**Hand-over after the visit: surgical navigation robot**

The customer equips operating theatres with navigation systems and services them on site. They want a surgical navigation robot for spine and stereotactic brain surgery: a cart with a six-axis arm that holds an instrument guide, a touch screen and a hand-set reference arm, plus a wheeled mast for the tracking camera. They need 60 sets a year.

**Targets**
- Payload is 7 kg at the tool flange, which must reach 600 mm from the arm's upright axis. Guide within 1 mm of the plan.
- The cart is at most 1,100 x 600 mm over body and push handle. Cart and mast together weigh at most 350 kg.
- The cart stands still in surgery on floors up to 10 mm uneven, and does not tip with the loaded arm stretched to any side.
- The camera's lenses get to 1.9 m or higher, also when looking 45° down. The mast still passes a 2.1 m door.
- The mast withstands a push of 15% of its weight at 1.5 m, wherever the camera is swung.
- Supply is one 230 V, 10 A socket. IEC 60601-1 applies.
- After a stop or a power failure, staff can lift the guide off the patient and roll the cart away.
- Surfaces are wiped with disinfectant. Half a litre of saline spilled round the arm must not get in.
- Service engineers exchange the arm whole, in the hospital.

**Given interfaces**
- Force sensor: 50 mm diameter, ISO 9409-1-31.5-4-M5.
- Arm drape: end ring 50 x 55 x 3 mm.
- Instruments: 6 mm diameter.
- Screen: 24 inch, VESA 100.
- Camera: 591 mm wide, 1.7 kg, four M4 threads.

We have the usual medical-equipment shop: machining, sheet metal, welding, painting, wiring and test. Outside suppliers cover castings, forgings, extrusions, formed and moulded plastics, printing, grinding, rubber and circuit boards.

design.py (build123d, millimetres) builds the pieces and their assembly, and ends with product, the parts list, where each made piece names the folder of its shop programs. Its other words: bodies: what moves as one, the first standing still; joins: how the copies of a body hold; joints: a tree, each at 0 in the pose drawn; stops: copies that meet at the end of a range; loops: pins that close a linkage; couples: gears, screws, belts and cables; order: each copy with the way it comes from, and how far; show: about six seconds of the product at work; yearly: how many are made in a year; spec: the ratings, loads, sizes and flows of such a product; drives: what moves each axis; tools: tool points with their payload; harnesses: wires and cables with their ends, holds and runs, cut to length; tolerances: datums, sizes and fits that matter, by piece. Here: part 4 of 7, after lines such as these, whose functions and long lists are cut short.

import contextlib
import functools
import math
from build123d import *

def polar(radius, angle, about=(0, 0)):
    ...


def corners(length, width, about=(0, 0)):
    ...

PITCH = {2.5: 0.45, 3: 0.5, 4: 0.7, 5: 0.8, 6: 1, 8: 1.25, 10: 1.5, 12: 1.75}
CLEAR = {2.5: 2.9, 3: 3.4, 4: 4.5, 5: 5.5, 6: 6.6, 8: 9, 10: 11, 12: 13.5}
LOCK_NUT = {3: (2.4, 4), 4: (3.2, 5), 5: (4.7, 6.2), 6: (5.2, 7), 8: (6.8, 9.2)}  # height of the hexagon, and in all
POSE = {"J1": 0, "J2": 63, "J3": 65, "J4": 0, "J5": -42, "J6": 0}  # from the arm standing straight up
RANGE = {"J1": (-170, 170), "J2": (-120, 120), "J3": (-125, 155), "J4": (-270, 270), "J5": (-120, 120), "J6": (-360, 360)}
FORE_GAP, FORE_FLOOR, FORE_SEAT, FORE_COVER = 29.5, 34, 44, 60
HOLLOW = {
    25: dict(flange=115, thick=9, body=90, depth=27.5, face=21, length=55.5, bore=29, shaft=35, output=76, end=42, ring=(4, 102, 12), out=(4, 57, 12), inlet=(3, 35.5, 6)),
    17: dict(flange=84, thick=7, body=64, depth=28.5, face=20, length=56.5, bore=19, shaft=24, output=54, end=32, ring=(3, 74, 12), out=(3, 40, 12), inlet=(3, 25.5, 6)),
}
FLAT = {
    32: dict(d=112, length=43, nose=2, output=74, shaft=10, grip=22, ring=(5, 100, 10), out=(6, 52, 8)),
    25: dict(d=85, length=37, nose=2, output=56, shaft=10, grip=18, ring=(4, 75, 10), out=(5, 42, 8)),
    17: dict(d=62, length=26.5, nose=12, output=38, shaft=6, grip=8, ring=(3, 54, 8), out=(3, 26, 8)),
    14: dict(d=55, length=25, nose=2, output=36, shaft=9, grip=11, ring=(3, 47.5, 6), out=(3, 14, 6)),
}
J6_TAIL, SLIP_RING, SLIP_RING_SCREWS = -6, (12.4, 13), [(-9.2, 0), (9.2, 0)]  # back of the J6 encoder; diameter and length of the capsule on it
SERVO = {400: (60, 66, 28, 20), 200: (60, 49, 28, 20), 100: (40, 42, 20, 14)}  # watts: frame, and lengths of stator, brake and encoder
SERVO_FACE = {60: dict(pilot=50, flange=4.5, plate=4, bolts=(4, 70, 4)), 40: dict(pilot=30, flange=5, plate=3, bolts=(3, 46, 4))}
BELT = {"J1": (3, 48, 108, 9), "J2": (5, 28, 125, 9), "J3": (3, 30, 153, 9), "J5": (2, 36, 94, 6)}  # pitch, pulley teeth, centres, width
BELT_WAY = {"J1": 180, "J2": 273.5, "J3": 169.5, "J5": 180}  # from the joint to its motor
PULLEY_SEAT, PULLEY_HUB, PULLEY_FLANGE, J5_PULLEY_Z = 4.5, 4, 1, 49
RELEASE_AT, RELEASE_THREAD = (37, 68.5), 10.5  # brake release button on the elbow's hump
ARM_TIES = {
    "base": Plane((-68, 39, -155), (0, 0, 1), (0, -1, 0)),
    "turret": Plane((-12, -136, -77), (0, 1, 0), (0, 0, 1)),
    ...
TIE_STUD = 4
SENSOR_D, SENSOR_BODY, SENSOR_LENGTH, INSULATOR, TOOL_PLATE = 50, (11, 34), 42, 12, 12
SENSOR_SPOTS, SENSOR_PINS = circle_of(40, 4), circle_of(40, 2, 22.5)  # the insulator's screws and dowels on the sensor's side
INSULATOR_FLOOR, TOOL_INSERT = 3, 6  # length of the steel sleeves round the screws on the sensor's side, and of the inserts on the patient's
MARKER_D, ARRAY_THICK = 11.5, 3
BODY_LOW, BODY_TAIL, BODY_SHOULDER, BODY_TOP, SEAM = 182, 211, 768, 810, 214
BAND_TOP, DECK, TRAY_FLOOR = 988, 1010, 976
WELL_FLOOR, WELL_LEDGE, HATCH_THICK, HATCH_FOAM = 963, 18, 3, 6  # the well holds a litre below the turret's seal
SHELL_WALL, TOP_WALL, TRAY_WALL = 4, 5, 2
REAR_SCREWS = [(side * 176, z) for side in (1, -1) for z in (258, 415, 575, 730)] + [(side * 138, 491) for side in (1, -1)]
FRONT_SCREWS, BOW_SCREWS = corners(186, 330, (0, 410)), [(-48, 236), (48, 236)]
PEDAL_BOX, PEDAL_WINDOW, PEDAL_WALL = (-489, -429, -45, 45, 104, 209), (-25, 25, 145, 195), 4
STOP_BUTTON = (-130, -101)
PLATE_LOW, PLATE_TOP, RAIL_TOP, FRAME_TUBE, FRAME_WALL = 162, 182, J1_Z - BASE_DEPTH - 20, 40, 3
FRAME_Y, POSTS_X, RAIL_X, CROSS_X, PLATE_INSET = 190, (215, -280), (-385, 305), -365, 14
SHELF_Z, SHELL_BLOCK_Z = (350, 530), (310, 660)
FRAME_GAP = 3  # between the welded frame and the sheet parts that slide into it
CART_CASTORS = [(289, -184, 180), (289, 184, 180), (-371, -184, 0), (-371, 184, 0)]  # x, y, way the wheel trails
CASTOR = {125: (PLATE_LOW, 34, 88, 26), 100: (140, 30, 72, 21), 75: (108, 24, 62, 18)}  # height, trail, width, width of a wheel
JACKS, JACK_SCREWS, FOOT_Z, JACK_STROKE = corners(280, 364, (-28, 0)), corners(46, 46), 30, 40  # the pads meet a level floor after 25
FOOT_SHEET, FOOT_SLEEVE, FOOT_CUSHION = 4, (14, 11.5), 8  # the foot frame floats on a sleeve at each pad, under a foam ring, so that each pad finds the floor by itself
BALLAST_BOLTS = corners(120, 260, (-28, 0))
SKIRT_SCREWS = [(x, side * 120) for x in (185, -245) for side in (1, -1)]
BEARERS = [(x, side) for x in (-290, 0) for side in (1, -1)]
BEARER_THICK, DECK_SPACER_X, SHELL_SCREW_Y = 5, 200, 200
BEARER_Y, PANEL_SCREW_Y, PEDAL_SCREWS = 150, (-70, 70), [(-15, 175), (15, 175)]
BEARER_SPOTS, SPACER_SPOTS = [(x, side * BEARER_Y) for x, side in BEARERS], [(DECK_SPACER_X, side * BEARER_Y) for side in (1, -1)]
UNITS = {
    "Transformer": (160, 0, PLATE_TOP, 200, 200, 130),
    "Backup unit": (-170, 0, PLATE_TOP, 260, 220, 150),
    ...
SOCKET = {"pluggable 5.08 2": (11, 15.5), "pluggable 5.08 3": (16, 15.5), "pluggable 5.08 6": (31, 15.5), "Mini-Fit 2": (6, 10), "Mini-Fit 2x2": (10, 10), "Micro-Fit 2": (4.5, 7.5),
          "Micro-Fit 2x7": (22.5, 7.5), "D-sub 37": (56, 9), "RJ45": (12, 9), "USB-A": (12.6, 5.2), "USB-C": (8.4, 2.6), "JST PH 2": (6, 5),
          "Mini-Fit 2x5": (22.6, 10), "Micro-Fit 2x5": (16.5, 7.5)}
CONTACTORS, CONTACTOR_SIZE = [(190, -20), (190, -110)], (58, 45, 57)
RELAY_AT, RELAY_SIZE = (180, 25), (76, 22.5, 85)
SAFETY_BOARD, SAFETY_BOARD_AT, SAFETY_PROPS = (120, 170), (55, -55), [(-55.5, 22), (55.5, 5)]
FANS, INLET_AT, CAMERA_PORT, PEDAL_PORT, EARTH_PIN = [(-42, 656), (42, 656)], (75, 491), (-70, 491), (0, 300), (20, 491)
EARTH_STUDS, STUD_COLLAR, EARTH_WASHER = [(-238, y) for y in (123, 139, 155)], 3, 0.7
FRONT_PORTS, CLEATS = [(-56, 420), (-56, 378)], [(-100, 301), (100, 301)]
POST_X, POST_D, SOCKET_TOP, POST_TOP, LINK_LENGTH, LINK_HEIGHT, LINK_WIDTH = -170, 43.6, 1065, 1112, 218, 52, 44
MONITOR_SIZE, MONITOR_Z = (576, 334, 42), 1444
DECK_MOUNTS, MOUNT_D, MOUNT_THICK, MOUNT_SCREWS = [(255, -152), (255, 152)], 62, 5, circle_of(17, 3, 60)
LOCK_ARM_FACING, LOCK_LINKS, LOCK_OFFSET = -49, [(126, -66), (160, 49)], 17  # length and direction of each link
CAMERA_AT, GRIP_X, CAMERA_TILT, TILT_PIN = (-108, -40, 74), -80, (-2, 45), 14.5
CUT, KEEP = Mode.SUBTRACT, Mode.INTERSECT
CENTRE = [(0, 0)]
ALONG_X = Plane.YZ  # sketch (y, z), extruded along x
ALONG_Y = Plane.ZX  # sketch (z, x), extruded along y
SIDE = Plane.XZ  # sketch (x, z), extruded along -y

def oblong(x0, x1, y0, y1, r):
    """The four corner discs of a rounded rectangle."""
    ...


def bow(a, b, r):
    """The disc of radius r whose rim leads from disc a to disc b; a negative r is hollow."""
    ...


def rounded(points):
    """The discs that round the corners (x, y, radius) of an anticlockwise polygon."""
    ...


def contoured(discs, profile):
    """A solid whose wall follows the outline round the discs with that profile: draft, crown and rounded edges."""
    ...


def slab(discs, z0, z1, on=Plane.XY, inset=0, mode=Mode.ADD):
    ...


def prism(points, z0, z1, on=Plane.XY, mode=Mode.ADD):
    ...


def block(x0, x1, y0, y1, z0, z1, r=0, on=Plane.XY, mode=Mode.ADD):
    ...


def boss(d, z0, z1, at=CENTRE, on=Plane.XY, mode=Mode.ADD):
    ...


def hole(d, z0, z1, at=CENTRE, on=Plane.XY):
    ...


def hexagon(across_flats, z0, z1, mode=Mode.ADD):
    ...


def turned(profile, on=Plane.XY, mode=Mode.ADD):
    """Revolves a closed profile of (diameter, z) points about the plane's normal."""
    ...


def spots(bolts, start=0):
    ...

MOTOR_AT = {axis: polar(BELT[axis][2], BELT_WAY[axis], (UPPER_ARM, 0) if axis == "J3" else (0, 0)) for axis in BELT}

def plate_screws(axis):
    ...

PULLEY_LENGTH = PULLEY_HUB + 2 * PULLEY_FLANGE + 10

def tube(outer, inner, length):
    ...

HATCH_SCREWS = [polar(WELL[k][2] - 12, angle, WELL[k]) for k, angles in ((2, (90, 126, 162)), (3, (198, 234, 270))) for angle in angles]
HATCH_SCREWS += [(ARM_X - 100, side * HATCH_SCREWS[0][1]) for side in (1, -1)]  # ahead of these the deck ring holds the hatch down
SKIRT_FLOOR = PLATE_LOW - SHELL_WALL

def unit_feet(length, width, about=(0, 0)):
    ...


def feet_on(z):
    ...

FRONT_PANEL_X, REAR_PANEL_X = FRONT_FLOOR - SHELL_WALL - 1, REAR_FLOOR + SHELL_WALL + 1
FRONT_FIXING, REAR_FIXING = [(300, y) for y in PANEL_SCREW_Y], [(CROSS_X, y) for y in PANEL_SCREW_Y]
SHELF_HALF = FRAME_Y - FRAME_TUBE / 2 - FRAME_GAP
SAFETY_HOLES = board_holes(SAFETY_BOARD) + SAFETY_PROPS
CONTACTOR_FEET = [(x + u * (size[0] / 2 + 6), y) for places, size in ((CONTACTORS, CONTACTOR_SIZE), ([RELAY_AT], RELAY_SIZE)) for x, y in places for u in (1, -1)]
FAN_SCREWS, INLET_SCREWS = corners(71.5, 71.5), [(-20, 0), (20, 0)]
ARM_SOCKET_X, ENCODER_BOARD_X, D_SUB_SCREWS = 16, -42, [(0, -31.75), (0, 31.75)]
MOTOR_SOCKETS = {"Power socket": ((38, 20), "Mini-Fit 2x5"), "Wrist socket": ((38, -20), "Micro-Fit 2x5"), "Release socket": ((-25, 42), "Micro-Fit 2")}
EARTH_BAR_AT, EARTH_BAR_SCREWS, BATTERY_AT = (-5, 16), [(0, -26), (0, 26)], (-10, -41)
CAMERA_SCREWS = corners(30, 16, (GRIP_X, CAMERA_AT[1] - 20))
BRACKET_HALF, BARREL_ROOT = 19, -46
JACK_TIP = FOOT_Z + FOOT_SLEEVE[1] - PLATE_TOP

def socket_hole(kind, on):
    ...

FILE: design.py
def switchgear(length, width, height, ridge):
    """A case on two feet, with its terminals beside a ridge of that length and width."""
    with BuildPart() as case:
        block(-length / 2, length / 2, -width / 2, width / 2, 0, height - 12)
        block(-ridge[0] / 2, ridge[0] / 2, -ridge[1] / 2, ridge[1] / 2, height - 12, height)
        block(-length / 2 - 11, length / 2 + 11, -8, 8, 0, 2)
        hole(CLEAR[4], 0, 2, [(u * (length / 2 + 6), 0) for u in (1, -1)])
    return case.part


def make_contactor():
    return switchgear(*CONTACTOR_SIZE, (28, CONTACTOR_SIZE[1]))


def make_safety_relay():
    return switchgear(*RELAY_SIZE, (RELAY_SIZE[0], 4))


def make_fan():
    with BuildPart() as fan:
        block(-40, 40, -40, 40, 0, 25, 4)
        hole(76, 0, 25)
        hole(4.4, 0, 25, FAN_SCREWS)
        boss(32, 2, 25)
        for k in range(7):
            prism([polar(15, 51.4 * k), polar(36, 51.4 * k + 12), polar(36, 51.4 * k + 36), polar(15, 51.4 * k + 30)], 8, 12)
        block(-39, 39, -2, 2, 22, 25)
        block(-2, 2, -39, 39, 22, 25)
    return fan.part


def make_mains_inlet():
    with BuildPart() as inlet:
        slab([(20, 0, 5), (12.5, 23, 3), (-12.5, 23, 3), (-20, 0, 5), (-12.5, -23, 3), (12.5, -23, 3)], 0, 3)
        block(-13.5, 13.5, -23.5, 23.5, -24, 0, 2)
        block(-12, 12, -22, -5, -13, 3, 2, mode=CUT)
        block(-9, 9, 8, 21, 3, 6)  # rocker
        block(-11, 11, -3, 4, 3, 4)  # fuse drawer
        for x, y in ((-7, -15), (0, -11), (7, -15)):
            block(x - 1, x + 1, y - 2, y + 2, -13, 0)
        hole(CLEAR[3], 0, 3, INLET_SCREWS)
    return inlet.part


def panel_part(profile):
    with BuildPart() as part:
        turned([(0, profile[0][1]), *profile, (0, profile[-1][1])])
    return part.part


def make_network_socket():
    with BuildPart() as socket:
        turned([(0, -22), (22, -22), (22, 0), (27, 0), (26, 2.5), (0, 2.5)])
        block(-6, 6, -4.5, 4.5, -9, 3, mode=CUT)
    return socket.part


def make_pedal_receiver():
    return panel_part([(22, -22), (22, 0), (28, 0), (26, 4)])


def make_earth_pin():
    return panel_part([(6, -20), (6, 0), (14, 0), (14, 3), (6, 3), (6, 15), (4, 16)])


def make_usb_socket():
    with BuildPart() as socket:
        block(-6, 6, -13, 13, -20, 0, 2)
        block(-8, 8, -16, 16, 0, 2, 5)
        block(-2.6, 2.6, -6.3, 6.3, -8, 2, mode=CUT)
        for side in (1, -1):  # snap arms
            prism([(side * 13, -2.2), (side * 13.5, -2.2), (side * 13, -7)], -4, 4, ALONG_X)
            block(-6, 6, side * 11, side * 12, -16, 0, mode=CUT)
            block(-6, 6, side * 11, side * 13, -0.6, 0, mode=CUT)
    return socket.part


def make_bow_handle():
    half = BOW_SCREWS[1][0]
    with BuildPart() as handle:
        slab(rounded([(-half - 4, -5, 1), (half + 4, -5, 1), (half + 4, 22, 10), (-half - 4, 22, 10)]), -6, 6, SIDE)
        slab(rounded([(4 - half, -6, 1), (half - 4, -6, 1), (half - 4, 17, 4), (4 - half, 17, 4)]), -6, 6, SIDE, mode=CUT)
        block(-60, 60, -6, 6, -6, 0, mode=CUT)
        hole(4, 0, 9, [(y, 0) for y, _ in BOW_SCREWS])
    return handle.part


def make_light_pipe():
    return panel_part([(8.85, -9), (8.85, 0), (12, 0), (10, 1.5)])


def make_lit_key():
    """Its rim is bonded to the shell, and its stem rides on a thin web over a switch."""
    return panel_part([(7, -9.5), (7, 0.9), (9, 0.9), (9, 0), (12, 0), (10, 1.5)])


def make_earth_stud():
    return panel_part([(10, 0), (10, STUD_COLLAR), (5, STUD_COLLAR), (5, 14.5), (4, 15)])


def make_toothed_washer():
    return tube(10, 5.3, 0.6)


def make_earth_washer():
    return tube(11, 6.4, EARTH_WASHER)


def make_power_button():
    return panel_part([(22, -26), (22, 0), (25, 0), (24, 2), (18, 2), (18, 3)])


def make_mast_switch():
    return panel_part([(22, -22), (22, 0), (25, 0), (25, 10), (22, 13)])


def make_stop_button():
    return panel_part([(22, -22), (22, 1), (28, 1), (28, 9), (22, 9), (22, 13), (33, 13), (34, 22), (30, 25)])


def make_stop_plate():
    return tube(46, 22.3, 1)


def make_stop_contacts():
    with BuildPart() as contacts:
        block(-15, 15, -20, 20, -50, -TOP_WALL, 3)
        hole(22, -23, 0)
    return contacts.part


def make_pedal():
    with BuildPart() as pedal:
        slab(rounded([(-20, 0, 4), (20, 0, 4), (16, 100, 6), (-10, 100, 10)]), -37, 37, SIDE)
    return pedal.part


def make_arm_socket():
    with BuildPart() as socket:
        block(-5.7, 5.7, -28, 28, -7, 5, 2)
        block(-6.3, 6.3, -34.7, 34.7, -1, 0, 1)
        hole(3.2, -1, 0, D_SUB_SCREWS)
    return socket.part


def make_screw_lock():
    with BuildPart() as post:
        hexagon(5, 0, 5.5)
        boss(3, -8, 0)
        hole(3, 0.8, 5.5)
    return post.part


def make_motor_socket(name):
    """A latching housing with crimp contacts, which snaps into a 2 mm panel."""
    kind = MOTOR_SOCKETS[name][1]
    along, across = (size / 2 + 1.3 for size in SOCKET[kind])
    with BuildPart() as housing:
        block(-along, along, -across, across, -10, 14)
        block(-along - 2, along + 2, -across, across, 0, 1.5)
        socket_hole(kind, Plane.XY.offset(14))
        for side in (1, -1):  # snap arms
            prism([(side * along, -2.2), (side * (along + 0.6), -2.2), (side * along, -6)], -3, 3, SIDE)
            block(side * (along - 2), side * (along - 1), -across, across, -9, 0, mode=CUT)
            block(side * (along - 2), side * along, -across, across, -0.6, 0, mode=CUT)
    return housing.part


def make_earth_bar():
    with BuildPart() as bar:
        block(-4, 4, -31, 31, 0, 10)
        hole(4, 0, 8, EARTH_BAR_SCREWS)
    return bar.part


def make_battery_holder():
    return panel_part([(21, -50), (21, -14), (22, -14), (22, 0), (27, 0), (27, 2), (24, 2), (24, 11), (22, 12)])


MONITOR_PORTS = {"USB-C": Plane((-80, -50, 0), (0, 1, 0), (0, 0, -1)), "Micro-Fit 2": Plane((-100, -50, 0), (0, 1, 0), (0, 0, -1))}


def make_monitor():
    """Drawn about its VESA face, with y up and z toward the viewer."""
    width, height, depth = MONITOR_SIZE
    with BuildPart() as case:
        add(contoured(oblong(-width / 2 + 10, width / 2 - 10, -height / 2 + 10, height / 2 - 10, 70), [(60, 0), (0, 22)]))
        block(-width / 2, width / 2, -height / 2, height / 2, 22, depth, 8)
        block(-266.5, 266.5, -148.5, 152.5, depth - 1.5, depth, mode=CUT)
        hole(4, 0, 9, corners(100, 100))
        for kind, face in MONITOR_PORTS.items():
            socket_hole(kind, face)
    return case.part


def make_screen():
    with BuildPart() as glass:
        block(-265, 265, -147, 151, MONITOR_SIZE[2] - 1.5, MONITOR_SIZE[2] - 0.5)
    return glass.part


def wing_screw(length):
    with BuildPart() as screw:
        turned([(0, -length), (8, -length), (8, 0), (16, 0), (16, 3), (10, 5), (10, 16), (0, 16)])
        slab([(-12, 21, 6), (12, 21, 6)], -5.5, 5.5, SIDE)
    return screw.part


def make_long_tee_screw():
    return wing_screw(35)


def make_tee_screw():
    return wing_screw(16)


def make_pole_knob():
    return panel_part([(6, -22), (8, -21), (8, 0), (14, 0), (14, 10), (26, 14), (28, 22), (22, 27)])


def make_post_knob():
    return panel_part([(4.5, -9), (6, -8), (6, 0), (11, 0), (11, 5), (24, 7), (24, 15), (20, 17)])


def make_holder_knob():
    return panel_part([(5, -16), (6, -15), (6, 0), (10, 0), (10, 4), (20, 4), (20, 10), (18, 11)])


def make_thumb_screw():
    return panel_part([(3, -8), (4, -7.5), (4, 0), (7, 0), (7, 5), (12, 5), (12, 8.5), (11, 9)])


def make_ball_stud():
    with BuildPart() as stud:
        Sphere(5.5)
        turned([(0, 0), (5, 0), (5, 9), (12, 9), (12, 13), (6, 13), (6, 19), (0, 19)])
    return stud.part


def lock_link(length):
    """One link of the lockable arm: hub on the z axis, ball socket on x."""
    with BuildPart() as link:
        boss(30, 0.1 - LOCK_OFFSET / 2, LOCK_OFFSET / 2)
        turned([(0, 10), (10, 10), (10, length - 46), (16, length - 42), (16, length - 2), (13, length + 1.5), (0, length + 1.5)], ALONG_X)
        with Locations((length, 0, 0)):
            Sphere(5.52, mode=CUT)
        hole(8.1, -LOCK_OFFSET, LOCK_OFFSET)
    return link.part


def make_inner_lock_link():
    return lock_link(LOCK_LINKS[0][0])


def make_outer_lock_link():
    return lock_link(LOCK_LINKS[1][0])


def make_lock_knob():
    low, top = 0.1 - LOCK_OFFSET / 2, 1.5 * LOCK_OFFSET
    return panel_part([(34, low - 4), (36, low), (8, low), (8, top), (18, top), (18, top + 6), (33, top + 9), (33, top + 18), (27, top + 22)])


# Gas spring
GAS_SPRING_L = 245  # length extended, between the eyes' middles
GAS_SPRING_STROKE = 80  # stroke
GAS_SPRING_ROD = 8  # rod diameter
GAS_SPRING_TUBE = 18  # tube diameter
GAS_SPRING_BODY = 122  # tube length
GAS_SPRING_PIN = 8.1  # hole in the eye
GAS_SPRING_EYE = 16  # eye's outer diameter
GAS_SPRING_T = 10  # eye's thickness
GAS_SPRING_END = 20  # eye's middle to its shoulder


def gas_spring_helper(x, way):
    with BuildPart() as eye:  # a flat eye at x, its neck pointing along way
        Cylinder(GAS_SPRING_EYE / 2, GAS_SPRING_T)
        with Locations((way * (GAS_SPRING_END - 3) / 2, 0, 0)):
            Box(GAS_SPRING_END - 3, 0.8 * GAS_SPRING_EYE, GAS_SPRING_T)
        with Locations(Location((way * (GAS_SPRING_END - 1.5), 0, 0), (0, 90, 0))):
            Cylinder(0.45 * GAS_SPRING_EYE, 3)  # the round shoulder
        Cylinder(GAS_SPRING_PIN / 2, GAS_SPRING_T, mode=Mode.SUBTRACT)
    return eye.part.moved(Location((x, 0, 0)))


def make_gas_spring_tube():
    with BuildPart() as tube:
        with Locations(Location((GAS_SPRING_END, 0, 0), (0, 90, 0))):
            Cylinder(GAS_SPRING_TUBE / 2, GAS_SPRING_BODY, align=(Align.CENTER, Align.CENTER, Align.MIN))
        fillet(tube.faces().sort_by(Axis.X)[0].edges(), 0.2 * GAS_SPRING_TUBE)
        fillet(tube.faces().sort_by(Axis.X)[-1].edges(), 0.1 * GAS_SPRING_TUBE)
        with Locations(Location((GAS_SPRING_END + GAS_SPRING_BODY - 0.6 * GAS_SPRING_TUBE, 0, 0), (0, 90, 0))):
            Torus(GAS_SPRING_TUBE / 2 + 0.6, 1.2, mode=Mode.SUBTRACT)  # the groove rolled in to hold the rod's guide
        with Locations(Location((GAS_SPRING_END + GAS_SPRING_BODY, 0, 0), (0, 90, 0))):
            Cylinder(GAS_SPRING_ROD / 2 + 0.1, GAS_SPRING_BODY - 6, align=(Align.CENTER, Align.CENTER, Align.MAX), mode=Mode.SUBTRACT)
        add(gas_spring_helper(0, 1))
    return tube.part


def make_gas_spring_rod():
    with BuildPart() as rod:
        with Locations(Location((GAS_SPRING_L - GAS_SPRING_END, 0, 0), (0, 90, 0))):
            Cylinder(GAS_SPRING_ROD / 2, GAS_SPRING_L - 2 * GAS_SPRING_END - 8 - GAS_SPRING_STROKE, align=(Align.CENTER, Align.CENTER, Align.MAX))  # its inner end stops short of the tube's end when pushed in
        add(gas_spring_helper(GAS_SPRING_L, -1))
    return rod.part


CAMERA_ENDS = (-254, -6, 41.5), (254, -6, 41.5)
CAMERA_LENSES = [(side * 234, -5) for side in (1, -1)]
CAMERA_OUTLINE, CAMERA_DEPTH = [CAMERA_ENDS[0], bow(*CAMERA_ENDS, 9000), CAMERA_ENDS[1], bow(*CAMERA_ENDS[::-1], 2000)], 88


CAMERA_PORTS = {"RJ45": Plane((215, -4, 0), (1, 0, 0), (0, 0, -1)), "JST PH 2": Plane((190, -4, 0), (1, 0, 0), (0, 0, -1))}


def make_camera():
    """Drawn with y up and z toward the patient."""
    x, _, z = CAMERA_AT
    with BuildPart() as case:
        add(contoured(CAMERA_OUTLINE, [(34, 0), (10, 0, 18), (0, 50, 60), (0, CAMERA_DEPTH, 2), (3, CAMERA_DEPTH)]))
        block(4, 36, GRIP_X - x - 22, GRIP_X - x + 22, BRACKET_HALF - z, -25, 4, ALONG_Y)  # foot
        hole(4, BRACKET_HALF - z, BRACKET_HALF - z + 9, CAMERA_FOOT, ALONG_Y)
        for kind, face in CAMERA_PORTS.items():
            socket_hole(kind, face)
    return case.part


CAMERA_FOOT = [(CAMERA_AT[1] - y, x - CAMERA_AT[0]) for x, y in CAMERA_SCREWS]


def make_camera_window():
    with BuildPart() as window:
        slab(CAMERA_OUTLINE, -0.75, 0.75, inset=2.5)
        slab([(-60, -30, 244), (-400, -30, 244)], -1, 1, mode=CUT)
    return window.part


def make_lens_rim():
    oval = [(-20, 0, 27), (20, 0, 27)]
    with BuildPart() as rim:
        slab(oval, 0, 1)
        slab(oval, 0, 1, inset=2.5, mode=CUT)
    return rim.part


def make_camera_face():
    with BuildPart() as face:
        slab(CAMERA_OUTLINE, 0, 1, inset=2.5)
        ends = (-152, -2, 10), (152, -2, 10)
        slab([ends[0], bow(*ends, 480), ends[1], (166, 70, 10), (-166, 70, 10)], 0, 1, mode=KEEP)
    return face.part


# ---------------------------------------------------------------- putting together

PIECES, PLACES, TIES, BODIES, ORDER = {}, {}, {}, {"cart": []}, [[]]
JOINS, JOINTS, STOPS, COUPLES, DRIVES = [], [], [], [], []
UP, DOWN, OVER = Vector(0, 0, 1), Vector(0, 0, -1), Rot(180, 0, 0)
WHITE, BLACK, GREY, BLUE = "#ececf1 paint", "#1c1d20 paint", "#85888f paint", "#1746a2 paint"
STEEL, STAINLESS, ALLOY, CAST_ALLOY = "mild steel S235", "stainless steel 304", "aluminium 6061-T6", "aluminium A356"


def made(material, finish, *names):
    for name in names:
        PIECES[name] = {"folder": name.lower().replace(" ", "_"), "material": material, "finish": finish}


def bought(name, sold_as, material, finish, grams, **more):
    PIECES[name] = {"bought": sold_as, "material": material, "finish": finish, "grams": grams, **more}


def tapped(d, at, z0, z1, on=Plane.XY, male=False):
    return [{"male": male, "d": d, "pitch": PITCH[d], "from": on.from_local_coords((*p, z0)), "to": on.from_local_coords((*p, z1))} for p in at]


def point(frame, x=0, y=0, z=0):
    return (frame * Pos(x, y, z)).position


def way(frame, x=0, y=0, z=1):
    return point(frame, x, y, z) - frame.position


def place(piece, body, *frames):
    """Places copies of a piece on a body, and gives their names."""
    first = len(PLACES.setdefault(piece, []))
    names = [f"{piece}-{first + k + 1}" for k in range(len(frames))]
    PLACES[piece] += frames
    BODIES.setdefault(body, []).extend(names)
    return names


def put(names, direction, travel=30, then=()):
    ORDER[-1].append({"put": names, "path": [direction * travel, *then]} if then else {"put": names, "from": direction, "travel": travel})
    return names


def fit(piece, body, frame, direction=None, travel=30):
    """Places one copy and puts it in, along its own z unless another way is given."""
    return put(place(piece, body, frame), way(frame) if direction is None else direction, travel)[0]


def screws(d, length, body, frame, at=CENTRE, z=0, kind="Cap", room=25, then=()):
    """Screws whose heads bear at that z of the frame; then: their way out from under an overhang.

    Those of the tool are stainless A4; the others are of zinc-flake coated alloy steel (12.9, button heads 10.9, set screws 45H)
    and, but for earth screws, go in with thread locker.
    """
    name = f"{kind} screw M{d}x{length}"
    PIECES[name] = {"bought": f"{dict(Button='ISO7380', Set='ISO4026').get(kind, 'ISO4762')} M{d}x{length}", "finish": "stainless steel" if kind == "Stainless" else "zinc steel"}
    return put(place(name, body, *(frame * Pos(*p, z) for p in at)), way(frame), length + room, then)


def join(how, first, *others):
    JOINS.extend([first, other, how] for other in others)


def dowels(d, length, body, into, frame, at, z):
    """Dowels pressed into a copy, with their inner ends at that z of the frame."""
    PIECES[f"Dowel {d}x{length}"] = {"bought": f"ISO2338 {d}x{length}", "finish": "stainless steel"}
    pins = put(place(f"Dowel {d}x{length}", body, *(frame * Pos(*p, z) for p in at)), way(frame))
    join("press", into, *pins)
    return pins


def pin_pair(into, frame, at, z):
    """A round 3 mm dowel and a diamond pin that is relieved toward it, so that the holes' distance may scatter."""
    dowels(3, 10, "flange", into, frame, at[:1], z)
    join("press", into, fit("Small diamond pin", "flange", frame * Plane((*at[1], z), Vector(at[0]) - Vector(at[1]), UP).location))


def lock_nuts(d, body, frame, at=CENTRE, z=0):
    PIECES[f"Lock nut M{d}"] = {"bought": f"ISO10511 M{d}"}
    put(place(f"Lock nut M{d}", body, *(frame * Pos(*p, z) for p in at)), way(frame))


def clinch_nuts(d, sheet, frame, at, z=0):
    PIECES[f"Clinch nut M{d}"] = {"bought": f"CLINCH M{d}"}
    join("press", sheet, *put(place(f"Clinch nut M{d}", "cart", *(frame * Pos(*p, z) for p in at)), way(frame), 10))


def hinge(name, on, moves, frame, **more):
    JOINTS.append({"name": name, "type": "hinge", "on": on, "moves": moves, "at": frame.position, "axis": way(frame), **more})


@contextlib.contextmanager
def aside(name, direction, travel):
    """What is fitted inside is built on the bench, and then put in as one."""
    ORDER.append([])
    yield
    bring(name, direction, travel)


def bring(name, direction, travel, then=()):
    """Puts in what was last begun on the bench."""
    steps = ORDER.pop()
    ORDER[-1].append({"group": name, "steps": steps})
    put(["@" + name], direction, travel, then)

def bearing(number, inner, outer, frame, direction):
    for ring, share in (("inner", 0.4), ("outer", 0.6)):
        if number == 6810:
            bought(f"Bearing {number} {ring}", "thin section ball bearing 6810, 50 x 65 x 7", "bearing steel", "bright steel", 52 * share)
        else:
            PIECES[f"Bearing {number} {ring}"] = {"bought": f"BEARING {number}"}
    return put(place(f"Bearing {number} inner", inner, frame) + place(f"Bearing {number} outer", outer, frame), direction, 45)


def tie_mount(name, on, frame, at, along, out, bundle, *way_out):
    """Sticks a tie mount on a piece, and notes the hold that it gives a bundle of that diameter."""
    spot = frame * Plane(at, along, out).location
    body = next(body for body, copies in BODIES.items() if on in copies)
    mount, = put(place("Tie mount", body, spot), way(spot), 6 if way_out else 40, [way(frame, *move) for move in way_out])
    join("glue", mount, on)
    TIES[name] = {"tie": mount, "at": point(spot, z=4.3 + bundle / 2), "along": way(spot, 1, 0, 0)}


def arm_tie(name, body, frame, bundle, *way_out):
    """Screws a tie mount into a link, with thread locker."""
    spot = frame * ARM_TIES[name].location
    mount, = put(place("Stud tie mount", body, spot), way(spot), 8 if way_out else 40, [way(frame, *move) for move in way_out])
    TIES[name] = {"tie": mount, "at": point(spot, z=4.3 + bundle / 2), "along": way(spot, 1, 0, 0)}


bought("Tie mount", "self-adhesive cable tie mount 10 x 10", "PA6", "white plastic", 0.3)
bought("Stud tie mount", "cable tie mount 10 x 10 with steel stud M4", "PA6", "black plastic", 0.7, threads=tapped(4, CENTRE, 0, -TIE_STUD, male=True))


# ---------------------------------------------------------------- cart: pieces and order

HERE, FORWARD, GALVANISED = Location(), Vector(1, 0, 0), "galvanised steel DX51D"
made(STEEL, WHITE, "Base plate", "Frame post", "Side rail", "Cross rail", "Arm plate", "Post plate", "Post socket", "Top bearer")
made(STEEL, BLACK, "Ballast plate", "Foot frame", "Foot tail", "Foot nose")
made("ABS V0", BLACK, "Pedal holder")
made(STEEL, "zinc steel", "Clamp strip", "Deck spacer", "Foot sleeve")
made("foam", "grey foam", "Hatch gasket", "Foot cushion")
made("silicone", "white rubber", "Ring gasket")
made("rubber EPDM", "white rubber", "Post gasket", "Mount gasket")
made("aluminium 5052-H32", WHITE, "Deck hatch")
made(GALVANISED, "zinc steel", "Lower shelf", "Upper shelf", "Frame shim", "Connector plate")
made("steel DC01", "#b9bbc2 paint", "Vent panel", "Rear panel")
made(STAINLESS, "stainless steel", "Deck pillar")
made("ABS V0", WHITE, "Right shell", "Left shell", "Front shell", "Rear shell", "Wide panel", "Narrow panel")
made("ABS V0", BLACK, "Skirt")
made("ABS", BLUE, "Tray")
made("ABS", "white plastic", "Shell block", "Board boss")
made("PA6", WHITE, "Top shell")
made("ABS V0", WHITE, "Cable cleat")
made("FR4", "green", "Safety board", "Encoder board", "Status board")


def fine(d, end, start=0, male=True):
    return [{"male": male, "d": d, "pitch": 1, "from": [0, 0, start], "to": [0, 0, end]}]


for d, grams in ((125, 1150), (100, 700), (75, 400)):
    sold_as, height = f"twin-wheel swivel castor {d} with brake, stem M12, {d} kg", CASTOR[d][0]
    bought(f"Castor {d} stem", sold_as, "steel", "blackened steel", 0.15 * grams, threads=tapped(12, CENTRE, height, height + 18, male=True))
    bought(f"Castor {d} body", sold_as, "PA6-GF30", "#cfd0d4 plastic" if d == 75 else "black plastic", 0.35 * grams)
    bought(f"Castor {d} wheels", sold_as, "PA6", "#26272b plastic", 0.44 * grams)
    bought(f"Castor {d} disc", sold_as, "PA6", "#3a3b40 plastic" if d == 75 else "white plastic", 0.03 * grams)
JACK = f"linear actuator with screw jack, motor 24 V 24 W, 1500 N, stroke {JACK_STROKE}, self-locking, with hand drive, end switches and a load switch with signal contact"
bought("Jack body", JACK, "aluminium", "aluminium", 950)
bought("Jack rod", JACK, "steel", "bright steel", 450, threads=tapped(8, CENTRE, JACK_TIP, JACK_TIP + 20))
bought("Foot pad", "machine foot 50 with rubber sole, stud M8 x 25", "steel", "black rubber", 48, threads=tapped(8, CENTRE, 0, 25, male=True))
bought("Transformer", "medical isolating transformer 230 V 2000 VA, cased, with breaker and thermal cut-out", "steel", GREY, 17000)
bought("Backup unit", "medical uninterruptible supply 230 V 2200 VA with lithium iron phosphate battery, fuse, USB shut-down and an unswitched 24 V battery output fused at 8 A", "steel", BLACK, 14000)
bought("Controller", "six-axis robot controller 230 V 1200 W with three 200 V and three isolated 48 V servo drives, dynamic braking, brake outputs, two hard-wired brake release inputs and fans", "steel", "#d5d6d2 paint", 10000)
bought("Computer", "medical box computer 24 V 120 W with two network ports, one with power over Ethernet", "aluminium", "#3c3d42 paint", 7000)
bought("Power supply", "enclosed power supply 230 V to 24 V 350 W, with two outputs, each fused at 8 A", "aluminium", "aluminium", 760)
bought("Contactor", "contactor 230 V 9 A, coil 24 V 3 W, with mirror contact", "PA6", "grey plastic", 220)
bought("Safety relay", "two-channel safety relay 24 V 2 W, PL e, with monitored manual reset, three force-guided contacts 6 A and a signal contact", "PA6", "#e3c21b plastic", 190)
bought("Fan", "fan 80 x 25, 24 V 2 W", "PBT-GF30", "black plastic", 80)
bought("Mains inlet", "IEC 60320 C14 inlet 250 V 10 A with two-pole switch and two 10 A fuses", "PA6", "black plastic", 35)
bought("Network socket", "RJ45 Cat6 panel socket 22, with lead", "zinc", "nickel", 25, threads=fine(22, -14))
bought("Pedal receiver", "radio receiver for a foot switch, 24 V 1 W, two contacts, panel thread 22, with leads", "PA6", "grey plastic", 25, threads=fine(22, -14))
bought("Earth pin", "equipotential pin 6, DIN 42801", "brass", "nickel", 13, threads=fine(6, -20))
bought("USB socket", "snap-in USB-A panel socket with lead", "PA6", "black plastic", 12)
bought("Light pipe", "light pipe 9", "PC", "clear", 1)
bought("Lit key", "translucent elastomer key 12", "TPU", "clear", 0.6)
bought("Bow handle", "bow handle, 96 between its M4 holes", "aluminium", "aluminium", 25, threads=tapped(4, [(y, 0) for y, _ in BOW_SCREWS], 0, 9))
bought("Earth stud", "flanged earthing weld stud M5 x 12", "steel", "bright steel", 4, threads=tapped(5, CENTRE, STUD_COLLAR, 15, male=True))
bought("Toothed washer", "serrated lock washer DIN 6798 A, M5", "spring steel", "zinc steel", 0.3)
bought("Power button", "push button 22, 24 V 1 A", "stainless steel", "stainless steel", 25, threads=fine(22, -14))
STOP_SWITCH = "emergency stop switch 22, two normally closed contacts 24 V 3 A, with legend plate"
bought("Stop button", STOP_SWITCH, "PA6", "#d2232a plastic", 25, threads=fine(22, -20))
bought("Stop plate", STOP_SWITCH, "PA6", "#f0d21e plastic", 2)
bought("Stop contacts", STOP_SWITCH, "PA6", "black plastic", 35, threads=fine(22, -20, -TOP_WALL, False))
bought("Ring nut M22", "panel nut M22 x 1", "brass", "nickel", 4, threads=fine(22, 3, male=False))
bought("Earth washer", "serrated lock washer DIN 6798 A, M6", "spring steel", "zinc steel", 0.4)
PIECES["Nut M6"], PIECES["Washer M5"] = {"bought": "ISO4032 M6"}, {"bought": "ISO7089 M5"}
bought("Pedal", "cordless foot pedal with its own cells and two-channel radio, IPX8", "zinc", "black plastic", 420)
bought("Arm socket", "D-sub 37 panel plug, solder cups", "steel", "nickel", 20)
bought("Screw lock", "D-sub female screw lock M3", "brass", "nickel", 1, threads=tapped(3, CENTRE, 0, -8, male=True))
bought("Power socket", "snap-in panel housing Mini-Fit 2x5, 600 V 9 A, with crimped leads", "PA6", "white plastic", 6)
bought("Wrist socket", "snap-in panel housing Micro-Fit 2x5, 5 A, with crimped leads", "PA6", "black plastic", 3)
bought("Release socket", "snap-in panel housing Micro-Fit 2, 5 A, with crimped leads", "PA6", "black plastic", 1)
bought("Earth bar", "earth terminal bar, seven screw terminals", "brass", "brass", 38, threads=tapped(4, EARTH_BAR_SCREWS, 0, 8))
bought("Battery holder", "battery holder with screw cap, panel thread 22 and leads, with a lithium cell ER18505, 3.6 V 4 Ah", "PA6", "black plastic", 42, threads=fine(22, -14))
PIECES.update({"Insert": {"bought": "INSERT M4x5"}, "Board standoff": {"bought": "STANDOFF M3x8"}, "Shell standoff": {"bought": "STANDOFF M4x20"}})


def castor(d, on, frame):
    """Screws a castor's stem in from below; the frame stands on the floor, with its x toward the wheel."""
    number = 1 + sum(len(PLACES.get(f"Castor {size} stem", ())) for size in CASTOR)
    fork, wheel = f"castor {number}", f"wheel {number}"
    _, trail, width, _ = CASTOR[d]
    axle = frame * Pos(trail, 0, d / 2) * SIDE.location
    parts = place(f"Castor {d} stem", on, frame) + place(f"Castor {d} body", fork, frame) + place(f"Castor {d} wheels", wheel, axle)
    put(parts + place(f"Castor {d} disc", wheel, *(axle * turn * Pos(0, 0, width / 2 - 2) for turn in (HERE, OVER))), DOWN, 130)
    hinge(fork, on, fork, frame * Pos(0, 0, CASTOR[d][0] - 15))
    hinge(wheel, fork, wheel, axle)


def through_panel(piece, frame, wall):
    part = fit(piece, "cart", frame)
    fit("Ring nut M22", "cart", frame * OVER * Pos(0, 0, wall))
    return part


def unit_at(name):
    return Pos(*UNITS[name][:3])


def install(*names):
    for name in names:
        fit(name, "cart", unit_at(name))
        screws(4, 10 if UNITS[name][2] == PLATE_TOP else 6, "cart", unit_at(name), unit_feet(*UNITS[name][3:5]), 2, room=UNITS[name][5])


def shelf_with_nuts(piece, z, more=()):
    tray = fit(piece, "cart", Pos(0, 0, z) * Rot(0, 0, 90))
    clinch_nuts(4, tray, OVER, [(x, -y) for x, y in [*feet_on(z), *more]], 2 - z)
    for side in (1, -1):
        clinch_nuts(5, tray, Rot(side * 90, 0, 0), [(x, side * (z - 16)) for x in POSTS_X], 2 - SHELF_HALF)
    return tray


def shelf_screws(z):
    for side in (1, -1):
        flange, at = Rot(side * 90, 0, 0) * Pos(0, 0, SHELF_HALF), [(x, side * (z - 16)) for x in POSTS_X]
        put(place("Frame shim", "cart", *(flange * Pos(*p) for p in at)), UP)
        put(place("Washer M5", "cart", *(flange * Pos(*p, FRAME_GAP + FRAME_WALL) for p in at)), way(flange), 50)
        screws(5, 14, "cart", flange, at, FRAME_GAP + FRAME_WALL + 1, room=50)


def on_rear(at):
    """A place on the rear panel's outer face, with y up."""
    return Plane((REAR_PANEL_X - 1, *at), (0, -1, 0), (-1, 0, 0)).location


# Welded frame
base_plate = fit("Base plate", "cart", HERE)
earth_studs = put(place("Earth stud", "cart", *(Pos(*at, PLATE_TOP) for at in EARTH_STUDS)), UP)  # capped while the frame is coated
join("weld", base_plate, *earth_studs)
rails = []
for side in (1, -1):
    posts = put(place("Frame post", "cart", *(Pos(x, side * FRAME_Y) * Rot(0, 0, 90 - side * 90) for x in POSTS_X)), UP)
    rails.append(fit("Side rail", "cart", Pos(0, side * FRAME_Y, RAIL_TOP - FRAME_TUBE / 2)))
    join("weld", base_plate, *posts)
    join("weld", rails[-1], *posts, *put(place("Top bearer", "cart", *(Pos(x, 0) * Rot(0, 0, side * 90) for x, s in BEARERS if s == side)), UP))
join("weld", fit("Cross rail", "cart", Pos(CROSS_X, 0, RAIL_TOP - FRAME_TUBE / 2)), *rails)
arm_plate = fit("Arm plate", "cart", Pos(0, 0, RAIL_TOP))
join("weld", arm_plate, *rails)
post_plate = fit("Post plate", "cart", Pos(POST_X, 0, RAIL_TOP))
join("weld", post_plate, *rails, fit("Post socket", "cart", Pos(POST_X, 0)))
put(place("Deck pillar", "cart", *(Pos(*at) for at in DECK_MOUNTS)), UP)
screws(8, 35, "cart", Pos(0, 0, RAIL_TOP) * OVER, DECK_MOUNTS)

# Ballast and jacks
for layer in (1, 2):
    fit("Ballast plate", "cart", Pos(0, 0, PLATE_LOW - 20 * layer), DOWN)
screws(10, 55, "cart", OVER, BALLAST_BOLTS, 40 - PLATE_LOW)
JACK_PLACES = [Pos(x, y, PLATE_TOP) * Rot(0, 0, 180 if x > 0 else 0) for x, y in JACKS]
for jack_at in JACK_PLACES:
    jack = put(place("Jack body", "cart", jack_at) + place("Jack rod", "feet", jack_at), UP, 160)
    screws(6, 20, "cart", jack_at, JACK_SCREWS, 8, room=135)

# Electrical units, from the bottom up
install("Transformer", "Backup unit")
put(place("Toothed washer", "cart", *(Pos(*at, PLATE_TOP + STUD_COLLAR + 1) for at in EARTH_STUDS)), UP)  # each on one ring terminal
lock_nuts(5, "cart", HERE, EARTH_STUDS, PLATE_TOP + STUD_COLLAR + 1.6)
with aside("lower shelf", -FORWARD, 560):
    lower_shelf = shelf_with_nuts("Lower shelf", SHELF_Z[0])
shelf_screws(SHELF_Z[0])
install("Controller")
with aside("upper shelf", -FORWARD, 560):
    upper_shelf = shelf_with_nuts("Upper shelf", SHELF_Z[1], CONTACTOR_FEET)
    SAFETY_AT = Pos(*SAFETY_BOARD_AT, SHELF_Z[1] + 6)
    join("press", upper_shelf, *put(place("Board standoff", "cart", *(SAFETY_AT * Pos(*p, -8) for p in SAFETY_HOLES)), DOWN))
shelf_screws(SHELF_Z[1])
install("Computer", "Power supply")
safety_board = fit("Safety board", "cart", SAFETY_AT)
screws(3, 6, "cart", SAFETY_AT, SAFETY_HOLES, 1.6)
contactors = put(place("Contactor", "cart", *(Pos(*at, SHELF_Z[1]) for at in CONTACTORS)), UP)
safety_relay = fit("Safety relay", "cart", Pos(*RELAY_AT, SHELF_Z[1]))
screws(4, 6, "cart", HERE, CONTACTOR_FEET, SHELF_Z[1] + 2, room=90, then=[FORWARD * 200])

# End panels
with aside("vent panel", FORWARD, 70):
    vent_panel = fit("Vent panel", "cart", HERE)
    clinch_nuts(4, vent_panel, ALONG_X.location * Rot(0, 180, 0), FRONT_SCREWS, 1 - FRONT_PANEL_X)
    fit("Bow handle", "cart", Pos(FRONT_PANEL_X + 1, 0, BOW_SCREWS[0][1]) * ALONG_X.location)
    screws(4, 8, "cart", ALONG_X.location * Rot(0, 180, 0), BOW_SCREWS, 1 - FRONT_PANEL_X, "Button")
screws(4, 10, "cart", HERE, FRONT_FIXING, PLATE_TOP + 2)
put(place("Frame shim", "cart", *(Pos(*p, RAIL_TOP - FRAME_GAP) for p in FRONT_FIXING)), FORWARD, 50)
screws(4, 12, "cart", OVER, FRONT_FIXING, 2 + FRAME_GAP - RAIL_TOP, room=50, then=[Vector(0, 350, 0)])
usb_sockets = put(place("USB socket", "cart", *(Pos(FRONT_PANEL_X + 1, *at) * ALONG_X.location for at in FRONT_PORTS)), FORWARD)
for socket in usb_sockets:
    join("snap", socket, vent_panel)
with aside("rear panel", -FORWARD, 80):
    rear_panel = fit("Rear panel", "cart", HERE)
    join("press", rear_panel, *put(place("Shell standoff", "cart", *(on_rear(at) * Pos(0, 0, -2) for at in REAR_SCREWS)), FORWARD))
    clinch_nuts(3, rear_panel, on_rear(INLET_AT) * OVER, INLET_SCREWS, 2)
    fans = put(place("Fan", "cart", *(on_rear(at) * Pos(0, 0, -2) * OVER for at in FANS)), FORWARD)
    for at in FANS:
        screws(4, 35, "cart", on_rear(at), FAN_SCREWS, kind="Button")
        lock_nuts(4, "cart", on_rear(at) * OVER * Rot(0, 0, 90), FAN_SCREWS, 27)
    inlet = fit("Mains inlet", "cart", on_rear(INLET_AT))
    screws(3, 8, "cart", on_rear(INLET_AT), INLET_SCREWS, 3, "Button")
    camera_port = through_panel("Network socket", on_rear(CAMERA_PORT), 2)
    pedal_port = through_panel("Pedal receiver", on_rear(PEDAL_PORT), 2)
    earth_pin, PIN_BACK = fit("Earth pin", "cart", on_rear(EARTH_PIN)), on_rear(EARTH_PIN) * OVER * Pos(0, 0, 2)
    fit("Earth washer", "cart", PIN_BACK)  # bites on a spot of the panel that is masked from the powder
    fit("Nut M6", "cart", PIN_BACK * Pos(0, 0, EARTH_WASHER))
    for k, at in enumerate(CLEATS, 1):
        with aside(f"cleat {k}", -FORWARD, 30):
            join("press", fit("Cable cleat", "cart", on_rear(at)), *put(place("Insert", "cart", *(on_rear(at) * Pos(0, v) * OVER for v in (-12, 12))), FORWARD))
        screws(4, 8, "cart", on_rear(at) * OVER, [(0, -12), (0, 12)], 2)
screws(4, 10, "cart", HERE, REAR_FIXING, PLATE_TOP + 2, then=[Vector(0, 350, 0)])
screws(3, 6, "cart", HERE, REAR_FIXING, RAIL_TOP + 2)
PIN_RING = PIN_BACK * Pos(0, 0, EARTH_WASHER + LOCK_NUT[6][0])  # the earth lead's ring terminal is clamped between the pin's two nuts
fit("Earth washer", "cart", PIN_RING * Pos(0, 0, 1))
lock_nuts(6, "cart", PIN_RING, z=1 + EARTH_WASHER)

# Tie mounts
for name, on, at, along, bundle in (
    ("earth", base_plate, (-320, 141, PLATE_TOP), (1, 0, 0), 6.5),
    ("jacks near", base_plate, (-5, -156, PLATE_TOP), (0, 1, 0), 6.6),
    ("jacks far", base_plate, (-5, 175, PLATE_TOP), (0, 1, 0), 4.7),
    ("shelf middle", upper_shelf, (-60, -150, SHELF_Z[1]), (-1, 0, 0), 6),
    ("shelf rear", upper_shelf, (-250, -150, SHELF_Z[1]), (-1, 0, 0), 6),
):
    tie_mount(name, on, HERE, at, along, UP, bundle, (0, math.copysign(200, at[1]), 0))
tie_mount("drives", lower_shelf, HERE, (226, -40, SHELF_Z[0]), (0, 1, 0), UP, 6, (30, 0, 0), (0, -250, 0))
tie_mount("riser", lower_shelf, HERE, (10, SHELF_HALF, SHELF_Z[0] - 16), UP, (0, 1, 0), 7.5)
tie_mount("jacks riser", upper_shelf, HERE, (76, -SHELF_HALF, SHELF_Z[1] - 16), UP, (0, -1, 0), 6.6)
tie_mount("rescue", upper_shelf, HERE, (-70, -SHELF_HALF, SHELF_Z[1] - 16), UP, (0, -1, 0), 4.8)
tie_mount("release lead", arm_plate, HERE, (70, 20, RAIL_TOP), -FORWARD, DOWN, 2, (0, 0, -45), (0, 250, 0))
tie_mount("stop front", arm_plate, HERE, (70, -20, RAIL_TOP), -FORWARD, DOWN, 4, (0, 0, -45), (0, -250, 0))
for name, y, bundle in (("arm power", 70, 9), ("arm signals", 22, 10), ("wrist power", -26, 7)):
    tie_mount(name, vent_panel, HERE, (FRONT_PANEL_X - 1, y, 585), UP, -FORWARD, bundle, (0, 350, 0))
tie_mount("stop", post_plate, HERE, (POST_X + 50, STOP_BUTTON[1], RAIL_TOP + 5), UP, FORWARD, 4)
tie_mount("post", post_plate, HERE, (POST_X + 42, 0, RAIL_TOP), -FORWARD, DOWN, 5.5)

# Running gear
fit("Skirt", "cart", HERE, DOWN, 110)
screws(5, 12, "cart", OVER, SKIRT_SCREWS, -SKIRT_FLOOR, "Button")
pedal_holder = fit("Pedal holder", "cart", HERE, -FORWARD)
screws(5, 25, "cart", ALONG_X.location * Rot(0, 180, 0), PEDAL_SCREWS, PEDAL_WALL - PEDAL_BOX[1], "Button", 65)
for x, y, trail in CART_CASTORS:
    castor(125, "cart", Pos(x, y) * Rot(0, 0, trail))
with aside("foot frame", DOWN, 80):
    join("weld", *(fit(piece, "feet", Rot(0, 0, 90)) for piece in ("Foot frame", "Foot tail", "Foot nose")))
    put(place("Foot cushion", "feet", *(Pos(*at, FOOT_Z + FOOT_SHEET) for at in JACKS)), UP)
put(place("Foot sleeve", "feet", *(Pos(*at, FOOT_Z) for at in JACKS)), DOWN)
put(place("Foot pad", "feet", *(Pos(*at, FOOT_Z) for at in JACKS)), DOWN)
JOINTS.append({"name": "feet", "type": "slide", "on": "cart", "moves": "feet", "at": jack_at.position, "axis": DOWN, "range": [0, JACK_STROKE]})
# Each jack stops on its load switch at 400 N: the pads grip with 1600 of the cart's 2325 N, and the braked castors stay on the floor.
DRIVES.append({"joint": "feet", "by": jack, "rated": 1500 * len(JACKS), "peak": 1500 * len(JACKS), "speed": 4, "brake": True})

# Top shell: its floor is bolted between the frame and two steel strips, which take the handle's loads
bought("Large washer", "heavy washer DIN 7349, 6.4 x 17 x 3", "steel", "zinc steel", 4.6)
STOP_AT = Pos(*STOP_BUTTON, DECK)
put(place("Deck spacer", "cart", *(Pos(*p, RAIL_TOP + 20) for p in SPACER_SPOTS)), UP)
with aside("top shell", UP, 270):
    top_shell = fit("Top shell", "cart", HERE)
    for side in (1, -1):
        join("glue", top_shell, *put(place("Clamp strip", "cart", Pos(0, side * BEARER_Y, BODY_TOP + TOP_WALL)), UP, 5, [Vector(55, -side * BEARER_Y, 0), DOWN * 40]))
    join("press", top_shell, *put(place("Insert", "cart", *(Pos(*p, WELL_FLOOR) for p in HATCH_SCREWS)), UP))
    join("glue", top_shell, fit("Tray", "cart", HERE, travel=40))
    fit("Stop plate", "cart", STOP_AT)
    fit("Stop button", "cart", STOP_AT)
    stop_contacts = fit("Stop contacts", "cart", STOP_AT, DOWN, 200)
for at, z, length in ((BEARER_SPOTS, BODY_TOP - BEARER_THICK, 20), (SPACER_SPOTS, RAIL_TOP, 80)):
    put(place("Large washer", "cart", *(Pos(*p, z) * OVER for p in at)), DOWN)
    screws(6, length, "cart", OVER, at, 3 - z, room=10)
join("glue", top_shell, fit("Post gasket", "cart", Pos(POST_X, 0, DECK), travel=70), fit("Hatch gasket", "cart", Pos(0, 0, WELL_FLOOR), travel=60))

# ---------------------------------------------------------------- arm: pieces and order

made(CAST_ALLOY, WHITE, "Arm base", "Turret", "Upper arm", "Elbow", "Forearm")
made(ALLOY, WHITE, "Wrist", "Clip plate")
made("silicone", "white rubber", "Turret gasket", "Round gasket", "Upper belt gasket", "Upper cable gasket", "Forearm gasket")
made("ABS V0", WHITE, "Saddle plug", "Turret belt cover", "Turret round cover", "Upper belt cover", "Upper cable cover", "Forearm belt cover", "Forearm cable cover")
made("ABS V0", "white plastic", "J1 belt guard")
made("steel C45", "blackened steel", "Shoulder hub", "Elbow hub", "Trunnion", "Wrist trunnion", "Shoulder shaft", "Elbow shaft", "J4 rotor shaft")
made(STEEL, "zinc steel", "J1 motor plate", "J2 motor plate", "J3 motor plate", "J5 motor plate")
made("PC", "black plastic", "J1 liner", "J4 liner")
made("resin", "black plastic", "J5 liner")
made(STAINLESS, "stainless steel", "J6 liner", "Tool flange", "Insulator sleeve")
made(ALLOY, "anodised aluminium", "J4 motor can", "Deck ring")
made("phenolic laminate", "#d5d6d8 plastic", "Tool insulator")
made(ALLOY, "#3a3034 anodised aluminium", "Sensor guard")
made("stainless steel 316", "stainless steel", "Tool plate", "Guide holder")
made("titanium grade 2", "titanium", "Tool array")
made("stainless steel 420", "#3c3d42 steel", "Guide sleeve")

for size, ratio, torque, grams in ((25, 100, 67, (1440, 450, 200)), (17, 80, 22, (690, 200, 90))):
    unit, sold_as = HOLLOW[size], f"strain wave reducer, hollow unit {size}, {ratio} to 1, {torque} N m, bore {HOLLOW[size]['bore']}"
    low = unit["face"] + 1 - unit["length"]
    bought(f"Hollow reducer {size} housing", sold_as, "alloy steel", "grey steel", grams[0])
    bought(f"Hollow reducer {size} output", sold_as, "bearing steel", "bright steel", grams[1], threads=tapped(unit["out"][0], spots(unit["out"]), unit["face"], unit["face"] - 2 * unit["out"][0]))
    bought(f"Hollow reducer {size} input", sold_as, "alloy steel", "bright steel", grams[2], threads=tapped(3, spots(unit["inlet"]), low, low + 4.5))
for size, torque, grams in ((32, 96, (1480, 720, 200)), (25, 47, (750, 340, 110)), (17, 16, (260, 130, 60)), (14, 5.4, (200, 100, 45))):
    unit, sold_as = FLAT[size], f"strain wave reducer, flat unit {size} with crossed roller bearing and seals, 100 to 1, {torque} N m"
    if size == 17:
        sold_as += ", input shaft on two bearings"
        bought("Input bearing", sold_as, "bearing steel", "bright steel", 1.5)
    elif size == 14:
        sold_as += ", hollow input hub on a locating bearing"
        bought("J6 input bearing", sold_as, "bearing steel", "bright steel", 1.5)
    bought(f"Flat reducer {size} ring", sold_as, "alloy steel", WHITE if size == 14 else "grey steel", grams[0])
    bought(f"Flat reducer {size} output", sold_as, "bearing steel", "bright steel", grams[1], threads=tapped(unit["out"][0], spots(unit["out"]), 0, -1.5 * unit["out"][0] - 1.5))
    bought(f"Wave generator {size}", sold_as, "alloy steel", "bright steel", grams[2])
for watts, torque, grams in ((400, 1.27, (700, 260, 330, 70)), (200, 0.64, (460, 190, 330, 70)), (100, 0.32, (230, 80, 150, 30))):
    sold_as = f"AC servo motor {200 if watts > 100 else 48} V {watts} W, {torque} N m and three times that at peak, 6000 rpm, with 24 V spring brake and absolute encoder"
    face, end = SERVO_FACE[SERVO[watts][0]], PULLEY_SEAT + PULLEY_LENGTH - 0.5
    bought(f"Servo {watts} stator", sold_as, "aluminium", "black paint", grams[0], threads=tapped(face["bolts"][0], spots(face["bolts"], 45), 0, -face["flange"]))
    bought(f"Servo {watts} rotor", sold_as, "steel", "bright steel", grams[1], threads=tapped(4, CENTRE, end, end - 10) if watts > 100 else [])
    bought(f"Servo {watts} brake", sold_as, "steel", "grey steel", grams[2])
    bought(f"Servo {watts} encoder", sold_as, "PBT-GF30", "#8c1d1d plastic", grams[3])
for name, finish, grams in (("stator", WHITE, 95), ("rotor", "bright steel", 45), ("brake", "grey steel", 45), ("encoder", "#8c1d1d plastic", 14)):
    bought(f"J6 {name}", "hollow-shaft AC servo motor 48 V 50 W, 0.1 N m, 6000 rpm, with 24 V spring brake and absolute encoder", "steel", finish, grams)
PIECES["J6 encoder"]["threads"] = tapped(2.5, SLIP_RING_SCREWS, J6_TAIL, J6_TAIL + 5)
for name, grams in (("stator", 135), ("rotor", 25)):
    bought(f"J4 {name}", "frameless servo motor 60 x 10, bore 33, 48 V 150 W, 0.5 N m, 6000 rpm", "steel", "copper" if name == "stator" else "bright steel", grams)
for name, finish, grams in (("brake", "grey steel", 115), ("brake disc", "bright steel", 15), ("encoder", "#8c1d1d plastic", 18)):
    bought(f"J4 {name}", "hollow spring brake 24 V 6 W, 0.6 N m, with absolute encoder, bore 17", "steel", finish, grams)
for axis, (pitch, teeth, centres, width) in BELT.items():
    bought(f"{axis} belt", f"timing belt round-tooth {pitch} mm, {width} wide, endless, {2 * centres + pitch * teeth} long", "rubber", "black rubber", {2: 2, 3: 8, 5: 14}[pitch], flexible=True)
bought("Pulley 48", "timing pulley 3 mm, 48 teeth, D bore 10", "aluminium", "aluminium", 52)
bought("Pulley 28", "timing pulley 5 mm, 28 teeth, D bore 10", "aluminium", "aluminium", 48)
bought("Pulley 30", "timing pulley 3 mm, 30 teeth, D bore 10", "aluminium", "aluminium", 19)
bought("Ring pulley", "timing pulley 3 mm, 48 teeth, bore 29, six screw holes", "aluminium", "aluminium", 32)
bought("Wrist pulley", "timing pulley 2 mm, 36 teeth, bore 6", "aluminium", "aluminium", 7, threads=tapped(3, [(0, 3.9)], 10.4, 2.6, ALONG_X))
bought("Pulley washer", "large washer ISO 7093 M4", "steel", "zinc steel", 0.8)
bought("Shaft shim", "shim washer DIN 988, 10 x 16 x 0.5", "steel", "bright steel", 0.5)
bought("J4 liner bush", "flanged plain bush 12 x 14 x 4", "acetal (POM)", "grey plastic", 0.4)
for name, grams in (("stator", 5), ("rotor", 2)):
    bought(f"Slip ring {name}", "capsule slip ring 12.4 with flange, six gold circuits 48 V 1 A, solder tags on the stator and leads on the rotor", "PA6", "black plastic", grams)
bought("Lead grip", "split rubber grommet 1.8 for a 4 mm hole", "rubber", "black rubber", 0.1)
bought("Turret seal", "V-ring lip seal V-140A", "rubber FKM", "black rubber", 30)
bought("Sealing washer", "bonded sealing washer 4 x 12, stainless with EPDM", "stainless steel", "stainless steel", 0.8)
bought("Holder knob", "knurled thumb screw M6 x 16, A4", "stainless steel", "stainless steel", 25, threads=tapped(6, CENTRE, 0, -16, male=True))
bought("Diamond pin", "diamond locating pin 5 m6 x 12, stainless", "stainless steel", "stainless steel", 1.5)
bought("Small diamond pin", "diamond locating pin 3 m6 x 10, stainless", "stainless steel", "stainless steel", 0.5)
bought("Tool insert", "screw-in threaded bush, M4 in M6 x 6, stainless", "stainless steel", "stainless steel", 0.7, threads=tapped(6, CENTRE, 0, TOOL_INSERT, male=True) + tapped(4, CENTRE, 0, TOOL_INSERT))
bought("Screw seal", "bonded sealing washer 4 x 7, stainless with silicone", "stainless steel", "stainless steel", 0.2)
bought("Drape ring", "sterile arm drape's end ring 50 x 55 x 3, silicone", "silicone", "#d5d6d8 rubber", 1.5)
bought("Thumb screw", "knurled thumb screw M4 x 8, A4", "stainless steel", "stainless steel", 5, threads=tapped(4, CENTRE, 0, -8, male=True))
bought("Release button", "guarded push button M10, 24 V 1 A, IP67", "brass", "nickel", 20, threads=tapped(10, CENTRE, 0, -RELEASE_THREAD, male=True))
bought("Throat plug", "closed rubber grommet for a 48 mm hole", "rubber", "white rubber", 8)
bought("Marker", "reflective marker sphere 11.5 on an M3 post", "PA6", "#9a9ca0 plastic", 1, threads=tapped(3, CENTRE, 0, -ARRAY_THICK, male=True))
FORCE_SENSOR = "six-axis force and torque sensor 24 V 2 W, 500 N, ISO 9409-1-31.5-4-M5"
bought("Sensor base", FORCE_SENSOR, "aluminium", "#3c3d42 steel", 50)
bought("Sensor body", FORCE_SENSOR, "aluminium", "#8a2f33 paint", 130)
bought("Sensor face", FORCE_SENSOR, "aluminium", "aluminium", 60, threads=tapped(4, SENSOR_SPOTS, SENSOR_LENGTH, SENSOR_BODY[1]))


def axis_of(name, on, moves, frame, rated, peak, speed, motor):
    hinge(name, on, moves, frame, range=[end - POSE[name] for end in RANGE[name]])
    DRIVES.append({"joint": name, "by": motor[:2], "rated": rated, "peak": peak, "speed": speed, "brake": True})


def geared(axis, link, frame, ratio, between):
    hinge(f"{axis} input", link, f"{axis} input", frame)
    COUPLES.append({"follows": f"{axis} input", "drive": axis, "ratio": ratio, "between": between, "unit": True})


def pulley_on(piece, body, frame):
    """A D-bored pulley, held on its shaft's shoulder by an end screw."""
    pulley = fit(piece, body, frame * Pos(0, 0, PULLEY_SEAT))
    fit("Pulley washer", body, frame * Pos(0, 0, PULLEY_SEAT + PULLEY_LENGTH))
    screws(4, 8, body, frame, z=PULLEY_SEAT + PULLEY_LENGTH + 1, kind="Button")
    return pulley


def wrist_pulley_on(body, frame):
    pulley = fit("Wrist pulley", body, frame)
    screws(3, 6, body, frame * ALONG_X.location, [(0, 3.9)], 8.4, "Set")
    return pulley


def belt_drive(axis, link, floor, watts, driven):
    """A motor on its plate with its pulley, put in through the link's side, and the belt to the driven pulley."""
    seat_at, turn, rotor = floor * Pos(*MOTOR_AT[axis]), Rot(0, 0, BELT_WAY[axis] + 180), f"{axis} rotor"
    face = SERVO_FACE[SERVO[watts][0]]
    thread = face["bolts"][0]
    with aside(f"{axis} motor", way(floor), 150):
        motor = place(f"Servo {watts} stator", link, seat_at) + place(f"Servo {watts} rotor", rotor, seat_at * turn)
        motor = put(motor + place(f"Servo {watts} brake", link, seat_at) + place(f"Servo {watts} encoder", link, seat_at), way(floor))
        fit(f"{axis} motor plate", link, seat_at)
        screws(thread, 8, link, seat_at, spots(face["bolts"], 45), face["plate"])
        if axis == "J5":
            pulley, plane = wrist_pulley_on(rotor, seat_at * turn * Pos(0, 0, J5_PULLEY_Z - FORE_FLOOR)), J5_PULLEY_Z - FORE_FLOOR + 3.9
        else:
            pulley, plane = pulley_on(f"Pulley {BELT[axis][1]}", rotor, seat_at * turn), PULLEY_SEAT + PULLEY_HUB + PULLEY_FLANGE + 5
    screws(thread, 10 if thread == 4 else 8, link, floor, plate_screws(axis), face["plate"])
    belt = place(f"{axis} belt", link, seat_at * turn * Pos(0, 0, plane))
    ORDER[-1].append({"put": belt, "in_place": "wound"})  # an endless belt, looped over both pulleys with the motor slid inward
    hinge(rotor, link, rotor, seat_at if axis == "J1" else seat_at * OVER)
    COUPLES.append({"follows": rotor, "drive": f"{axis} input", "between": [pulley, driven], "belt": belt[0]})
    return motor
